**Kick-off: propane pigtail hose**

Trailer and camper owners change propane cylinders by hand, often in the cold. Dealers want a short high-pressure hose from cylinder to regulator that makes this safe without tools. We plan 100,000 a year at a factory cost of at most 4.50 dollars.

**It must fit**
- Cylinder: CGA 791 (Type 1) valve with a 1-5/16 in–5 Acme right-hand outside thread, 33.3 mm major. It admits a rounded nose up to 19 mm across and seals it on a rubber ring 16 to 19 mm inside the mouth. A 7 mm pin, 4 mm ahead of the nose, opens its spring check. The check shuts again once the pin backs off 5 mm.
- Regulator: 1/4-18 NPT female port, fitted once with a wrench.
- Length laid straight: 420 to 520 mm. Mass: at most 200 g, as it hangs from the ports.
- The cylinder's guard leaves 55 mm across for the hand connection, which is green, the trade's colour for this capacity.

**It must do**
- Work at 24 bar, with burst at five times that; hose to UL 21.
- Pass 200,000 BTU/h with 1.7 bar in the cylinder (about −18 °C).
- Cut the gas to a trickle if the line breaks, and reset by itself after repair.
- Let the cylinder's check close if the connection heats up in a fire, at between 116 and 149 °C.
- Seal by hand: 3 N m is usual, 5 N m a strong grip. The hose must not twist.
- Hold a 900 N straight pull.
- Live outdoors in road spray.

We are a gas-fittings maker with presses, assembly and leak testing, machining, moulding, welding and plating. Our suppliers cover castings, forgings, hose, seals, springs and bar.

---

## What the line has to carry

200,000 BTU/h is 59 kW. At 50 MJ/kg, that is 1.2 g/s of propane. The hard case is the cold cylinder: at 1.7 bar the gas is thin and fast, so a valve that senses flow may trip too early.

Hand torque becomes thrust. With friction of 0.2, 3 N m gives 3000 / (15.6 × 0.26 + 7.6 × 0.2) = about 540 N, and 5 N m about 900 N. The 900 N pull is of the same size.

In a fire the gas itself must push the connection apart. At 7 bar on the nose's 12 mm face alone, that push is 80 N. The release has to work with so little.

## The four choices that set the layout

| Question | Chosen | Alternative | Why it loses |
|---|---|---|---|
| What lets go in a fire? | A thin plastic sleeve in compression | A nut that softens as a whole | 80 N on the 550 mm² or more of engaged thread root is at most 0.15 MPa; on the sleeve's 95 mm² it is 0.8 MPa. The nut would hang on long after softening |
| How does the shut-off valve get in? | From the nose, closed by a pressed-in probe | From behind, through a screwed-on tail | The screwed joint could leak to the open air. A leak past the probe stays inside the nose's seal |
| What is the nut made of? | Glass-filled nylon | Brass | Its 22 cm³ would weigh about 185 g in brass, nearly the whole 200 g. In nylon it is about 30 g |
| Which hose bore? | 6.4 mm | 4.8 mm | A tail with the same 1.2 mm wall would have a 2.4 mm bore, or 4.5 mm². The probe's 3 mm bore gives 7.1 mm² |

## A sleeve that holds the hand's grip but not a fire

The nut's rear wall pushes the thermal bushing, and the bushing pushes the shoulder behind the nose. The bushing has a 2 mm wall and is 11.5 mm long. It carries 5.7 MPa at 3 N m and 9.5 MPa at 5 N m. Gas at 24 bar on the 18.8 mm nose (670 N) and the 900 N pull can raise that to 26 MPa, under half of polycarbonate's yield of about 60 MPa. That covers a short pull. Grip and gas can stay on for months with 16.5 MPa, and the creep this causes in summer heat has still to be worked out; if it slackens the seal, the wall must be thicker.

I choose an easy-flow polycarbonate that softens at 130 °C (Vicat B), near the middle of the window. Standard grades soften at about 145 °C, too close to the top. The nylon nut stays solid and on its thread. The nipple sinks back and the cylinder's check closes. The 18.8 mm nose cannot pass the nut's 13.3 mm hole.

## Tripping on a break, not on a cold morning

A spring holds a fluted poppet upstream against the back of the probe. The spring's rate is 0.14 N/mm and it is compressed by 3.1 mm, so it pushes with 0.43 N. On the poppet's 46.6 mm², that is balanced by a drop of 0.09 bar. More flow drives the poppet 1.2 mm onto a cone in the seat plug.

A notch 0.25 mm wide and deep in its rim passes a trickle. After a repair this evens out the pressure, and the spring reopens the valve.

## A nut that spins but stays on

The nut turns on a 12.7 mm shank with 0.4 mm of play at its hub, so it spins without turning the hose until it tightens. At 3 N m the bushing then drags on the nipple with 540 N × 7.6 mm × 0.2 = 0.8 N m, which the seal's friction must hold. The first ferrule sits right behind the hub and keeps the nut on, with 1.2 mm of end play. No retaining ring is needed.

Twelve ribs bring the nut to 49.4 mm across. The nose can enter the valve by 21.5 mm before the nut's rear wall meets the valve's mouth, so it reaches the deepest seal with 2.5 mm to spare.

## Holding the hose at 900 N

Both tails have four barbs of 7.2 mm in the 6.4 mm hose. Over the last three, the crimped ferrule leaves 2.55 mm for a 3.3 mm wall, a squeeze of 23%.

Barbs alone would leave the pull to friction in rubber. So the ferrule's neck is closed into a groove behind a collar on the tail. At 900 N the collar's 8.5 mm² face bears 105 MPa, and the tail's 19.6 mm² section carries 46 MPa; C360 yields at about 125 MPa even when annealed.

## Materials and processes at 100,000 a year

| Piece | Material | Process and what it asks |
|---|---|---|
| Hand nut | PA6-GF30, green | Moulded with its thread on a loose core that is screwed out afterwards; draft, cored-out back |
| Thermal bushing | PC, easy-flow | Moulded, straight pull; even wall |
| Nipple | Brass C360 | Turned in two chuckings; valve bores narrow inward from the nose until its rim is staked |
| Probe, seat plug | Brass C360 | Turned from bar; lead-ins for pressing, and a bevel on the probe for the staked rim |
| Poppet | Acetal | Moulded, straight pull; gate away from the sealing rim |
| Spring | Stainless 304 | Coiled from 0.3 mm wire with closed ends |
| Ferrule (2) | Steel DC01, zinc plated | Deep drawn from 0.8 mm sheet; generous corner radius |
| Outlet fitting | Brass C360 | Sawn from hexagon bar and turned; the bar's flats take the wrench |
| Hose | Nitrile tube, textile reinforced | Bought by the reel to UL 21; cut square to 406 mm |

The cost aim favours the moulded nut thread and the drawn ferrules: turning either from bar would make most of the material into chips.

## Order of assembly

1. Press the seat plug into the nipple from the nose.
2. Stand the spring in the poppet and slide in both, spring first.
3. Press in the probe to its step. This sets the valve's stroke. Stake the nose's rim over its bevel.
4. Slide the bushing, then the nut, over the tail. Both must go on before the ferrule.
5. Put a ferrule on each tail and close its neck into the groove.
6. Push the hose home on both tails, draw each ferrule against its collar and crimp the sleeves.
7. Leak test every hose.

## Check against the brief

| Target | Verdict |
|---|---|
| 420 to 520 mm long | Met: 467 mm, probe tip to outlet face |
| At most 200 g | Met: the pieces add up to about 160 g |
| At most 55 mm across | Met: 49.4 mm over the ribs |
| CGA 791 valve | To be tested: 2.7 turns of thread, of which about 1.6 engage at the shallowest seal; first mouldings must pass the Acme gauge |
| 1/4 NPT port | Met: 13.5 mm from face to hexagon, for 10.2 mm of effective thread and its run-out |
| 24 bar, burst at five times | Hose rated 24 and 120 bar; crimped assembly to be tested |
| 200,000 BTU/h at 1.7 bar | To be tested: I estimate that the valve trips at 240,000, or 215,000 with the worst tolerances |
| Shut on a break, then reset | To be tested with air |
| Release at 116 to 149 °C, 5 mm back | To be tested in an oven |
| 3 to 5 N m by hand, no twist | The bushing bears 9.5 MPa at 5 N m, though its creep has still to be worked out, and the nut turns on its shank; the seal at 3 N m, and the hose's twist as the nut tightens, are to be tested |
| 900 N pull | Tails hold by the sums above, and so does the bushing in a short pull; the nut's rear wall and the ferrules' 0.8 mm floors need a sum, and they and the crimp's grip are to be tested |
| Road spray | Brass, plastics and zinc plating serve it; to be tested |
| 4.50 dollars | Not costed; served by the moulded nut, drawn ferrules and lack of a retaining ring, but pieces, assembly and leak test must be priced before release |

Weak spots, of which I accept only the last:
- **Deep cold.** At 0.7 bar, with the worst tolerances, the valve may trip at an estimated 175,000 BTU/h. This stays open: the buyer must say what flow is needed there. For 200,000, the spring would have to push about 1.3 times as hard.
- **The probe's press fit.** Without a staked rim, it alone would keep the valve in. It is 0.008 to 0.038 mm tight, and at its tightest a skin of the bore may yield. Both bores and both pressed pieces need gauging. As the nut is unscrewed, 24 bar left in the hose can push the 9 mm probe outwards with about 150 N. Part way out, it could open the cylinder's check before the nose seals. The probe's front edge therefore has a 0.3 mm bevel, and the nose's rim is staked over it, inside the 12 mm face and so clear of the curve that seals. The 150 N loads the rim's 8.5 mm² root with about 18 MPa in shear. The push-out force must be tested and the rim checked for cracks, as C360 bends poorly.
- **After an overload.** If the inlet ferrule sat loose in its groove, a pull could slip the crimp and draw the ferrule 0.55 mm to its collar. Each ferrule is therefore drawn against its collar before its sleeve is crimped, so that the neck takes the pull at once. A harder pull may still slip the crimp, yet the nut stays on and still tightens. So a hose whose crimp may leak can go back on a cylinder, and the pull test must also find where the crimp begins to leak.
- **One fire only.** Once the bushing has collapsed, the hose is scrap.

The probe's push-out test, the check of the staked rim and the pull test hold up the hose's release, because they guard against escaping gas. So do the burst, seal, shut-off and oven tests.

design.py (build123d, millimetres) builds the pieces and their assembly, and ends with product, the parts list, where each made piece names the folder of its shop programs. Its other words: bodies: what moves as one, the first standing still; joins: how the copies of a body hold; joints: a tree, each at 0 in the pose drawn; holds_by: the pair that keeps a setting, or hand, or load; stops: copies that meet at the end of a range; springs: their two ends; order: each copy with the way it comes from, and how far; show: about six seconds of the product at work; set: formed after fitting; tube: a soft hose that may be pinched shut; yearly: how many are made in a year; spec: the ratings, loads, sizes and flows of such a product; tolerances: datums, sizes and fits that matter, by piece.

FILE: design.py
"""Propane pigtail hose: Type 1 hand nut with excess-flow valve and thermal release, to 1/4 NPT male."""
from math import cos, radians, tan

from build123d import *


DRAFT_ANGLE = 0.6
DRAFT = tan(radians(DRAFT_ANGLE))
EDGE = 0.3

# Hand nut, from its mouth
NUT_L, NUT_MOUTH_D, NUT_BACK_D, NUT_EDGE = 30, 41.2, 41.6, 0.8
RIBS, RIB_D, RIB_ROOT_W, RIB_CREST_W, RIB_ROOT_R, RIB_CREST_R, RAMP_L = 12, 49.4, 4.6, 2.8, 1, 0.5, 16
MOUTH_D, MOUTH_DEPTH = 34.6, 9
# CGA 791 (Type 1) thread, 1-5/16-5 Acme 2G, right hand, from a blunt start into the rear wall
ACME_MAJOR, ACME_MINOR, ACME_PITCH, ACME_ROOT_W, ACME_ANGLE = 33.9, 28.4, 5.08, 1.8, 29
ACME_AT, ACME_TURNS = 11, 3
FLOOR_AT, FLOOR_T, FLOOR_RIM_T, RECESS_D, RECESS_R = 24.5, 4.5, 3, 37, 1  # rear wall, thickest at the hub, and cored-out back
HUB_D, HUB_TO = 18, 34.3  # the hub runs on the nipple, and the ferrule behind it keeps the nut on

# Nipple, from the face of its CGA 791 nose
NOSE_AT, NOSE_FACE_D, NOSE_D, NOSE_L, NOSE_R = 3, 12, 18.8, 10, 17
NIPPLE_L = 31.5  # to the tail's shoulder
SHANK_D, PLAY = 12.7, 0.4  # play of nut and bushing on the shank
SOCKET_D, SOCKET_L, CHAMBER_D, PLUG_D, PRESS = 9, 6, 8, 7.8, 0.03  # valve bores; probe and seat plug are H7/s7 drive fits, drawn at the middle of s7
FLARE, FLARE_L, STEP_L = 0.2, 2, 0.4  # lead-ins of socket and plug's bore; the flare also unloads the thin tip of the nose
STAKE = 0.3  # bevel of the probe's front edge, over which the nose's rim is staked

# Thermal bushing: a thin sleeve between the nose's shoulder and the nut's rear wall, which bears 6 MPa at 3 N m on the nut.
# In a fire it collapses, the nipple sinks back and the cylinder's check valve shuts
BUSH_WALL, BUSH_L = 2, FLOOR_AT - NOSE_AT - NOSE_L

# Probe, CGA 791
PROBE_D, PROBE_L, PROBE_BORE = 7, 4, 3
PROBE_CONE_D = 4.6

# Excess-flow valve: the spring holds it open with 0.4 N up to 240,000 BTU/h at 1.7 bar; 0.2 bar across it keeps it shut
POPPET_D, POPPET_L, POPPET_GUIDE_L, POPPET_RIM_D, POPPET_RIM_CHAMFER = 7.7, 9, 6, 6, 0.5
POCKET_D, POCKET_DEPTH = 4.2, 7.5
FLUTES, FLUTE_D, FOOT_D, FOOT_H, FOOT_AT = 4, 1.8, 1.4, 1, 3
PIP_D = 1.2  # stub of the gate, which points into the probe's cone and touches nothing
BLEED = 0.25  # notch in the rim, whose trickle lets the valve reset
PLUG_L, SEAT_D, SEAT_DEPTH, PLUG_POCKET_DEPTH, PLUG_BORE = 5, 6.6, 1.2, 3, 3
STROKE = 1.2
SPRING_WIRE, SPRING_D, SPRING_COILS, SPRING_FREE = 0.3, 3.8, 12, 14
POPPET_AT = SOCKET_L + FOOT_H
PLUG_AT = POPPET_AT + POPPET_L + STROKE - (SEAT_D - POPPET_RIM_D) / 2 - POPPET_RIM_CHAMFER
SPRING_AT = POPPET_AT + POPPET_L - POCKET_DEPTH
SPRING_L = PLUG_AT + PLUG_POCKET_DEPTH - SPRING_AT

# Barbed tail for 1/4 in hose, on nipple and outlet alike
TAIL_L, TAIL_BORE, TAIL_ROOT_D, BARB_D, COLLAR_L = 23, 4, 6.4, 7.2, 4
BARBS, BARB_LAND, BARB_GAP = 4, 0.4, 1.5
LOCK_W = 3.15  # groove for the ferrule's neck, which may come from the press 0.35 too long and still has 0.2 to spare
BARB_PITCH = (TAIL_L - COLLAR_L) / BARBS

# Outlet fitting, from its face: 1/4-18 NPT male to ASME B1.20.1, pitch diameter E0 at the face; 9/16 in hexagon
NPT_D, NPT_E0, NPT_PITCH, NPT_TAPER, NPT_CHAMFER = 13.72, 12.126, 1.411, 1 / 16, 1.2
NPT_DEPTH = 0.8 * NPT_PITCH
NPT_TIP_D = NPT_E0 + NPT_DEPTH
HEX_AF, HEX_AT, HEX_L, HEX_CHAMFER = 14.29, 13.5, 5.5, 25
OUTLET_BORE, OUTLET_MOUTH_D = 8.5, 10
OUTLET_BORE_DEPTH, DRILL_POINT = 14, 140
OUTLET_L = HEX_AT + HEX_L
HEX_CORNER_D = HEX_AF / cos(radians(30))
HEX_BEVEL = (HEX_CORNER_D - NPT_D) / 2 * tan(radians(HEX_CHAMFER))

# LP-gas hose, 1/4 in; tube, textile plies and cover are one wall, drawn unsqueezed at the crimps
HOSE_STOCK = "LP-gas hose to UL 21, nitrile tube, textile reinforced, 24 bar working, 120 bar burst"
HOSE_D = 13
HOSE_BORE = 6.4

# Ferrule, from its closed end: a cup of the band's diameter, whose 13.8 bore takes the hose as the barbs swell it to 13.4
FERRULE_L, BAND_D, BAND_R, BAND_L, CRIMP_FROM = 25, 15.4, 2.6, 4.5, 7.5
CRIMP_D = 14
RIDGES, RIDGE_R, RIDGE_H = 8, 0.9, 0.3
FERRULE_T, CRIMP_BORE = 0.8, 12.3
# The floor's neck passes over the barbs, and is closed into the tail's groove before the hose goes in
NECK_BORE, NECK_L, NECK_R = 7.4, 2.6, 0.4
FERRULE_AT = LOCK_W - NECK_L  # from the tail's shoulder, as the ferrule is drawn against the collar before its sleeve is crimped

# The way the hose lies: five arcs (straight before it, twist, angle, radius) and a last straight
HOSE_ARCS = [(26, 25, 14.5, 325), (0, -28, 19, 105), (20, 4, 102, 60), (0, 21, 30.5, 105), (0, -63, 18, 145)]
HOSE_OUT = 35
INLET_AT, INLET_HEADING, INLET_RISE = (-111.3, -28, 25.6), 42, -1.6
NUT_TURN, OUTLET_TURN, CRIMP_TURNS = 38.5, 35, (33, 42)


def hose_stations():
    """The hose's centre at both ends of each straight and arc, with z along the hose."""
    stations = [Location()]
    for straight, twist, angle, radius in HOSE_ARCS:
        if straight:
            stations.append(stations[-1] * Pos(0, 0, straight))
        stations.append(stations[-1] * Rot(0, 0, twist) * Pos(radius, 0, 0) * Rot(0, angle, 0) * Pos(-radius, 0, 0))
    return stations + [stations[-1] * Pos(0, 0, HOSE_OUT)]


# z runs from each end of the product into the hose
INLET = Pos(INLET_AT) * Rot(0, 0, INLET_HEADING - 90) * Rot(INLET_RISE - 90, 0, 0)
NOSE = INLET * Pos(0, 0, NOSE_AT)
HOSE = NOSE * Pos(0, 0, NIPPLE_L + LOCK_W)
OUTLET = HOSE * hose_stations()[-1] * Pos(0, 0, LOCK_W + OUTLET_L) * Rot(180, 0, 0)


def turned(*points, mode=Mode.ADD):
    """Revolves an outline of (diameter, z) points about z."""
    with BuildSketch(Plane.XZ, mode=Mode.PRIVATE) as outline:
        Polygon(*[(d / 2, z) for d, z in points], align=None)
    return revolve(Plane.XZ * outline.sketch_local, Axis.Z, mode=mode)


def tail_outline(at):
    """Groove for the ferrule's neck, collar and barbs, from the shoulder at z = at to the tip."""
    points = [(TAIL_ROOT_D, at), (TAIL_ROOT_D, at + LOCK_W), (BARB_D, at + LOCK_W), (BARB_D, at + COLLAR_L)]
    for k in range(BARBS):
        z = at + COLLAR_L + k * BARB_PITCH
        points += [(TAIL_ROOT_D, z), (TAIL_ROOT_D, z + BARB_GAP), (BARB_D, z + BARB_GAP), (BARB_D, z + BARB_GAP + BARB_LAND)]
    return points + [(TAIL_ROOT_D - 2 * EDGE, at + TAIL_L)]


def nut_bore():
    """From the mouth, past the thread's roots and the rear wall, to the end of the hub."""
    hole = SHANK_D + PLAY
    return [(MOUTH_D + 2 * EDGE, 0), (MOUTH_D, EDGE), (ACME_MAJOR, MOUTH_DEPTH), (ACME_MAJOR, FLOOR_AT - NUT_EDGE),
            (ACME_MAJOR - 2 * NUT_EDGE, FLOOR_AT), (hole + 2 * DRAFT * (HUB_TO - FLOOR_AT), FLOOR_AT), (hole, HUB_TO)]


def make_nut_body():
    """The outside of the nut, from its mouth."""
    foot, top = NUT_BACK_D / 2 - EDGE, RIB_D / 2
    with BuildPart() as body:
        with BuildSketch(Plane.XY.offset(NUT_L)) as back:
            Circle(NUT_BACK_D / 2)
            with PolarLocations(0, RIBS):
                Polygon((foot, -RIB_ROOT_W / 2), (top, -RIB_CREST_W / 2), (top, RIB_CREST_W / 2), (foot, RIB_ROOT_W / 2), align=None)
            corners = back.vertices().sort_by_distance((0, 0, 0))
            fillet(corners[:2 * RIBS], RIB_ROOT_R)
            fillet(corners[-2 * RIBS:], RIB_CREST_R)
        extrude(amount=-NUT_L, taper=DRAFT_ANGLE)
        # Ramps of the ribs, and the rounded rim
        with BuildSketch(Plane.XZ) as ramps:
            Polygon((0, 0), (NUT_MOUTH_D / 2, 0), (top, RAMP_L), (top + 1, RAMP_L), (top + 1, NUT_L), (0, NUT_L), align=None)
            fillet(ramps.vertices().group_by(Axis.Y)[0].sort_by(Axis.X)[-1], NUT_EDGE)
        revolve(mode=Mode.INTERSECT)
        # Hub, and the recess round it
        Cylinder(HUB_D / 2, HUB_TO, align=(Align.CENTER, Align.CENTER, Align.MIN))
        with BuildSketch(Plane.XZ) as recess:
            Polygon((HUB_D / 2, FLOOR_AT + FLOOR_T), (RECESS_D / 2 - EDGE, FLOOR_AT + FLOOR_RIM_T), (RECESS_D / 2, NUT_L), (RECESS_D / 2, HUB_TO),
                    (HUB_D / 2 - EDGE, HUB_TO), align=None)
            fillet(recess.vertices().sort_by(Axis.Y)[:2], RECESS_R)
        revolve(mode=Mode.SUBTRACT)
    return body.part


def make_nut():
    """z = 0 is the face of the rear wall that bears on the bushing."""
    root, crest, flank = ACME_MAJOR / 2, ACME_MINOR / 2, tan(radians(ACME_ANGLE / 2))
    half = (ACME_PITCH - ACME_ROOT_W) / 2
    with BuildPart() as turn:
        with BuildLine():
            Helix(ACME_PITCH, ACME_PITCH, root)
        with BuildSketch(Plane.XZ):
            Polygon(*[(r, side * (half + (r - root) * flank)) for r, side in ((crest, -1), (root + EDGE, -1), (root + EDGE, 1), (crest, 1))], align=None)
        sweep(is_frenet=True)
    with BuildPart() as thread:
        with Locations(*[(0, 0, ACME_AT - FLOOR_AT + k * ACME_PITCH) for k in range(ACME_TURNS)]):
            add(turn.part)
        # The last turn ends in the rear wall
        split(bisect_by=Plane.XY.offset(1), keep=Keep.BOTTOM)
    body = Pos(0, 0, -FLOOR_AT) * make_nut_body()
    with BuildPart() as nut:
        add(body)
        turned(*[(d, z - FLOOR_AT) for d, z in [(0, 0), *nut_bore(), (0, HUB_TO)]], mode=Mode.SUBTRACT)
        add(thread.part)
    return nut.part


def make_bushing():
    with BuildPart() as bushing:
        with BuildSketch():
            Circle((SHANK_D + PLAY) / 2 + BUSH_WALL)
        extrude(amount=BUSH_L, taper=-DRAFT_ANGLE)
        with BuildSketch():
            Circle((SHANK_D + PLAY) / 2)
        extrude(amount=BUSH_L, taper=-DRAFT_ANGLE, mode=Mode.SUBTRACT)
    return bushing.part


def valve_bore():
    """From the face of the nose: staked rim and socket of the probe, chamber of the poppet, bore of the seat plug."""
    return [(SOCKET_D + PRESS - 2 * STAKE, 0), (SOCKET_D + FLARE, STAKE + (FLARE - PRESS) / 2), (SOCKET_D, FLARE_L),
            (SOCKET_D, SOCKET_L), (CHAMBER_D + FLARE, SOCKET_L), (CHAMBER_D, SOCKET_L + STEP_L),
            (CHAMBER_D, PLUG_AT - STEP_L), (PLUG_D, PLUG_AT), (PLUG_D, PLUG_AT + PLUG_L)]


def make_nipple():
    with BuildPart() as nipple:
        with BuildSketch(Plane.XZ):
            with BuildLine():
                RadiusArc((NOSE_FACE_D / 2, 0), (NOSE_D / 2, NOSE_L), -NOSE_R)
                Polyline(*[(d / 2, z) for d, z in [
                    (NOSE_D, NOSE_L), (SHANK_D, NOSE_L), (SHANK_D, NIPPLE_L - EDGE), (SHANK_D - 2 * EDGE, NIPPLE_L), *tail_outline(NIPPLE_L),
                    (TAIL_BORE, NIPPLE_L + TAIL_L), (TAIL_BORE, PLUG_AT + PLUG_L), *reversed(valve_bore()), (NOSE_FACE_D, 0)]])
            make_face()
        revolve()
    return nipple.part


def make_probe():
    """z = 0 is flush with the nose."""
    with BuildPart() as probe:
        turned((PROBE_BORE, -PROBE_L), (PROBE_D - 2 * EDGE, -PROBE_L), (PROBE_D, EDGE - PROBE_L), (PROBE_D, 0),
               (SOCKET_D + PRESS - 2 * STAKE, 0), (SOCKET_D + PRESS, STAKE),
               (SOCKET_D + PRESS, SOCKET_L - 2 * EDGE), (SOCKET_D - EDGE, SOCKET_L), (PROBE_CONE_D, SOCKET_L),
               (PROBE_BORE, SOCKET_L - (PROBE_CONE_D - PROBE_BORE) / 2))
    return probe.part


def make_poppet():
    """z = 0 is the closed, upstream end."""
    with BuildPart() as poppet:
        turned((0, 0), (POPPET_D, 0), (POPPET_D - 2 * DRAFT * POPPET_GUIDE_L, POPPET_GUIDE_L), (POPPET_RIM_D + 0.05, POPPET_GUIDE_L + 1),
               (POPPET_RIM_D, POPPET_L - POPPET_RIM_CHAMFER), (POPPET_RIM_D - 2 * POPPET_RIM_CHAMFER, POPPET_L), (POCKET_D, POPPET_L),
               (POCKET_D - 2 * DRAFT * POCKET_DEPTH, POPPET_L - POCKET_DEPTH), (0, POPPET_L - POCKET_DEPTH))
        # Flutes that meter the flow
        with BuildSketch():
            with PolarLocations(CHAMBER_D / 2, FLUTES, 180 / FLUTES):
                Circle(FLUTE_D / 2)
        extrude(amount=POPPET_L, taper=-DRAFT_ANGLE, mode=Mode.SUBTRACT)
        # Feet that keep it off the probe, and the gate's stub between them
        with BuildSketch():
            Circle(PIP_D / 2)
            with PolarLocations(FOOT_AT, FLUTES):
                Circle(FOOT_D / 2)
        extrude(amount=-FOOT_H, taper=5)
        # Bleed notch
        with Locations(Location((POPPET_RIM_D / 2 - POPPET_RIM_CHAMFER / 2, 0, POPPET_L - POPPET_RIM_CHAMFER / 2), (0, 45, 0))):
            Box(POCKET_D / 2, BLEED, 2 * BLEED, mode=Mode.SUBTRACT)
    return poppet.part


def make_spring():
    with BuildPart() as spring:
        with BuildSketch():
            Circle(SPRING_D / 2)
            Circle(SPRING_D / 2 - SPRING_WIRE, mode=Mode.SUBTRACT)
        extrude(amount=SPRING_L)
    return spring.part


def make_seat_plug():
    with BuildPart() as plug:
        turned((SEAT_D, 0), (PLUG_D + PRESS, 0), (PLUG_D + PRESS, PLUG_L - 2 * EDGE), (PLUG_D - EDGE, PLUG_L), (PLUG_BORE, PLUG_L),
               (PLUG_BORE, PLUG_POCKET_DEPTH), (POCKET_D, PLUG_POCKET_DEPTH), (POCKET_D, SEAT_DEPTH))
    return plug.part


def thread_outline():
    """Crests of the pipe thread, from the face to the chamfer of the hexagon."""
    return [(NPT_TIP_D - 2 * NPT_CHAMFER, 0), (NPT_TIP_D + NPT_CHAMFER * NPT_TAPER, NPT_CHAMFER), (NPT_D, (NPT_D - NPT_TIP_D) / NPT_TAPER),
            (NPT_D, HEX_AT), (HEX_CORNER_D + 0.1, HEX_AT + HEX_BEVEL)]


def make_outlet():
    point = (OUTLET_BORE - TAIL_BORE) / 2 / tan(radians(DRILL_POINT / 2))
    with BuildPart() as outlet:
        with BuildSketch():
            RegularPolygon(HEX_CORNER_D / 2, 6)
        extrude(amount=OUTLET_L + TAIL_L)
        turned((OUTLET_MOUTH_D, 0), *thread_outline(), (HEX_CORNER_D + 0.1, OUTLET_L - HEX_BEVEL), (NPT_D, OUTLET_L), *tail_outline(OUTLET_L),
               (TAIL_BORE, OUTLET_L + TAIL_L), (TAIL_BORE, OUTLET_BORE_DEPTH + point), (OUTLET_BORE, OUTLET_BORE_DEPTH),
               (OUTLET_BORE, (OUTLET_MOUTH_D - OUTLET_BORE) / 2), mode=Mode.INTERSECT)
    return outlet.part


def make_cup(length, sleeve_d, sleeve_bore, neck_bore):
    """Floor, neck, band and sleeve of a ferrule, open or closed."""
    lean = (NECK_BORE - neck_bore) / 2 / NECK_L
    root = NECK_BORE / 2 + FERRULE_T * (1 - lean)
    outside = [(neck_bore / 2, NECK_L), (NECK_BORE / 2, 0), (BAND_D / 2, 0), (BAND_D / 2, BAND_L), (sleeve_d / 2, CRIMP_FROM), (sleeve_d / 2, length)]
    inside = [(neck_bore / 2 + FERRULE_T, NECK_L), (root, FERRULE_T), (BAND_D / 2 - FERRULE_T, FERRULE_T), (BAND_D / 2 - FERRULE_T, BAND_L),
              (sleeve_bore / 2, CRIMP_FROM), (sleeve_bore / 2, length)]
    with BuildPart() as cup:
        with BuildSketch(Plane.XZ) as wall:
            Polygon(*outside, *reversed(inside), align=None)
            for corner, radius in ((outside[1], NECK_R + FERRULE_T), (inside[1], NECK_R), (outside[2], BAND_R), (inside[2], BAND_R - FERRULE_T)):
                fillet(wall.vertices().sort_by_distance(corner)[0], radius)
            if sleeve_d < BAND_D:
                fillet(wall.vertices().filter_by_position(Axis.Y, BAND_L, CRIMP_FROM), BAND_R)
        revolve()
    return cup.part


def make_ferrule():
    """The ferrule as crimped, with the ridges that rise between the dies."""
    cup = make_cup(FERRULE_L, CRIMP_D, CRIMP_BORE, TAIL_ROOT_D)
    with BuildPart() as ferrule:
        add(cup)
        with BuildSketch(Plane.XY.offset(BAND_L)):
            with PolarLocations(CRIMP_D / 2 + RIDGE_H - RIDGE_R, RIDGES):
                Circle(RIDGE_R)
            Circle(BAND_D / 2 - FERRULE_T, mode=Mode.SUBTRACT)
        extrude(amount=FERRULE_L - BAND_L)
    return ferrule.part


def make_hose():
    """A cut length of hose as it lies, from the neck of one ferrule to that of the other."""
    stations = [Plane(at) for at in hose_stations()]
    with BuildPart() as hose:
        with BuildLine():
            for a, b in zip(stations, stations[1:]):
                if a.z_dir.get_angle(b.z_dir) < 1:
                    Line(a.origin, b.origin)
                else:
                    TangentArc(a.origin, b.origin, tangent=a.z_dir)
        with BuildSketch():
            Circle(HOSE_D / 2)
            Circle(HOSE_BORE / 2, mode=Mode.SUBTRACT)
        sweep()
    return hose.part


if __name__ == "__main__":
    ferrule = make_ferrule()
    assembly = Compound(children=[
        HOSE * make_hose(),  # Hose-1
        INLET * Location((0, 0, FLOOR_AT), NUT_TURN) * make_nut(),  # Hand nut-1
        NOSE * Pos(0, 0, NOSE_L) * make_bushing(),  # Thermal bushing-1
        NOSE * make_nipple(),  # Nipple-1
        NOSE * make_probe(),  # Probe-1
        NOSE * Pos(0, 0, POPPET_AT) * make_poppet(),  # Poppet-1
        NOSE * Pos(0, 0, SPRING_AT) * make_spring(),  # Spring-1
        NOSE * Pos(0, 0, PLUG_AT) * make_seat_plug(),  # Seat plug-1
        NOSE * Location((0, 0, NIPPLE_L + FERRULE_AT), CRIMP_TURNS[0]) * ferrule,  # Ferrule-1
        OUTLET * Location((0, 0, OUTLET_L + FERRULE_AT), CRIMP_TURNS[1]) * ferrule,  # Ferrule-2
        OUTLET * Rot(0, 0, OUTLET_TURN) * make_outlet(),  # Outlet fitting-1
    ])


def on(end, z):
    return list((end * Pos(0, 0, z)).position)


INWARD, OUTWARD, UPSTREAM, DOWNSTREAM = (list(Plane(end).z_dir * way) for end in (INLET, OUTLET) for way in (1, -1))
product = {
    "name": "Propane pigtail hose",
    "yearly": 100000,
    "pieces": {
        "Hose": {"folder": "hose", "material": "rubber NBR", "finish": "black rubber", "tube": HOSE_D},
        "Hand nut": {"folder": "hand_nut", "material": "PA6-GF30", "finish": "#2d463a plastic"},
        # Easy-flow copolymer PC of Vicat B 130 C, so that it lets go between 116 and 149 C; the shop has one name for all grades
        "Thermal bushing": {"folder": "thermal_bushing", "material": "PC", "finish": "black plastic"},
        "Nipple": {"folder": "nipple", "material": "brass C360", "finish": "brass"},
        "Probe": {"folder": "probe", "material": "brass C360", "finish": "brass"},
        "Poppet": {"folder": "poppet", "material": "acetal (POM)", "finish": "white plastic"},
        "Spring": {"folder": "spring", "material": "stainless steel 304", "finish": "stainless steel"},
        "Seat plug": {"folder": "seat_plug", "material": "brass C360", "finish": "brass"},
        "Ferrule": {"folder": "ferrule", "material": "steel DC01", "finish": "zinc steel", "set": True},
        "Outlet fitting": {"folder": "outlet_fitting", "material": "brass C360", "finish": "brass"},
    },
    # The hose is limp, and the bushing's one collapse in a fire is no joint
    "bodies": {"hose": ["Hose-1"], "nut": ["Hand nut-1"], "poppet": ["Poppet-1"]},
    "joins": [
        # The probe is pressed in, and then the nose's rim is staked over it
        ["Seat plug-1", "Nipple-1", "press"], ["Probe-1", "Nipple-1", "crimp"],
        ["Ferrule-1", "Hose-1", "crimp"], ["Ferrule-1", "Nipple-1", "crimp"], ["Hose-1", "Nipple-1", "crimp"],
        ["Ferrule-2", "Hose-1", "crimp"], ["Ferrule-2", "Outlet fitting-1", "crimp"], ["Hose-1", "Outlet fitting-1", "crimp"],
    ],

    "joints": [
        {"name": "nut", "type": "hinge", "on": "hose", "moves": "nut", "at": on(INLET, FLOOR_AT), "axis": INWARD},
        {"name": "poppet", "type": "slide", "on": "hose", "moves": "poppet", "at": on(NOSE, POPPET_AT), "axis": INWARD, "range": [0, STROKE],
         "holds_by": "load"},
    ],
    "stops": [
        {"joint": "poppet", "at": 0, "between": ["Poppet-1", "Probe-1"]},
        {"joint": "poppet", "at": STROKE, "between": ["Poppet-1", "Seat plug-1"]},
    ],
    "springs": [{"copy": "Spring-1", "from": ["poppet", on(NOSE, SPRING_AT)], "to": ["hose", on(NOSE, SPRING_AT + SPRING_L)]}],

    "order": [
        {"put": ["Nipple-1"]},
        {"put": ["Seat plug-1"], "from": OUTWARD, "travel": 30},
        # The spring stands in the poppet's deep pocket, and the seat's cone leads its free end home
        {"group": "valve", "steps": [{"put": ["Poppet-1"]}, {"put": ["Spring-1"], "from": INWARD, "travel": 15}]},
        {"put": ["@valve"], "from": OUTWARD, "travel": 25},
        {"put": ["Probe-1"], "from": OUTWARD, "travel": 15},
        {"put": ["Thermal bushing-1"], "from": INWARD, "travel": 50},
        {"put": ["Hand nut-1"], "from": INWARD, "travel": 65},
        {"put": ["Ferrule-1"], "from": INWARD, "travel": 30},
        # Each ferrule's neck is closed as soon as it is on, its sleeve only once the hose is home in it
        {"put": ["Hose-1"], "from": INWARD, "travel": 30},
        {"group": "outlet", "steps": [{"put": ["Outlet fitting-1"]}, {"put": ["Ferrule-2"], "from": UPSTREAM, "travel": 30}]},
        {"put": ["@outlet"], "from": DOWNSTREAM, "travel": 30},
    ],
    "show": [
        {"move": {"nut": 720}, "seconds": 2.5},
        {"move": {"poppet": STROKE}, "seconds": 0.5},
        {"move": {"poppet": 0}, "seconds": 1},
        {"move": {"nut": 0}, "seconds": 2},
    ],
    # The drive fits that keep the valve in the nipple
    "tolerances": {
        "Nipple": {"features": [{"at": [SOCKET_D / 2, 0, (FLARE_L + SOCKET_L) / 2], "size": "H7", "ra": 0.8},
                                {"at": [PLUG_D / 2, 0, PLUG_AT + PLUG_L / 2], "size": "H7", "ra": 0.8}]},
        "Probe": {"features": [{"at": [(SOCKET_D + PRESS) / 2, 0, SOCKET_L / 2], "size": "js7", "ra": 0.8}]},
        "Seat plug": {"features": [{"at": [(PLUG_D + PRESS) / 2, 0, PLUG_L / 2], "size": "js7", "ra": 0.8}]},
    },
    "spec": {
        "grams": 181,
        "mates": [["Outlet fitting-1", "1/4 NPT"]],
        "loads": [{"in": name, "bar": 24} for name in ("Nipple-1", "Hose-1", "Outlet fitting-1")],
        # Shut, the poppet still passes the trickle through its notch
        "flows": [{"of": "propane gas", "bar": 24, "in": on(NOSE, -PROBE_L / 2), "out": on(OUTLET, OUTLET_BORE_DEPTH + 2), "bore": 2.8,
                   "open": {"poppet": 0}, "shut": {"poppet": STROKE}}],
    },
}
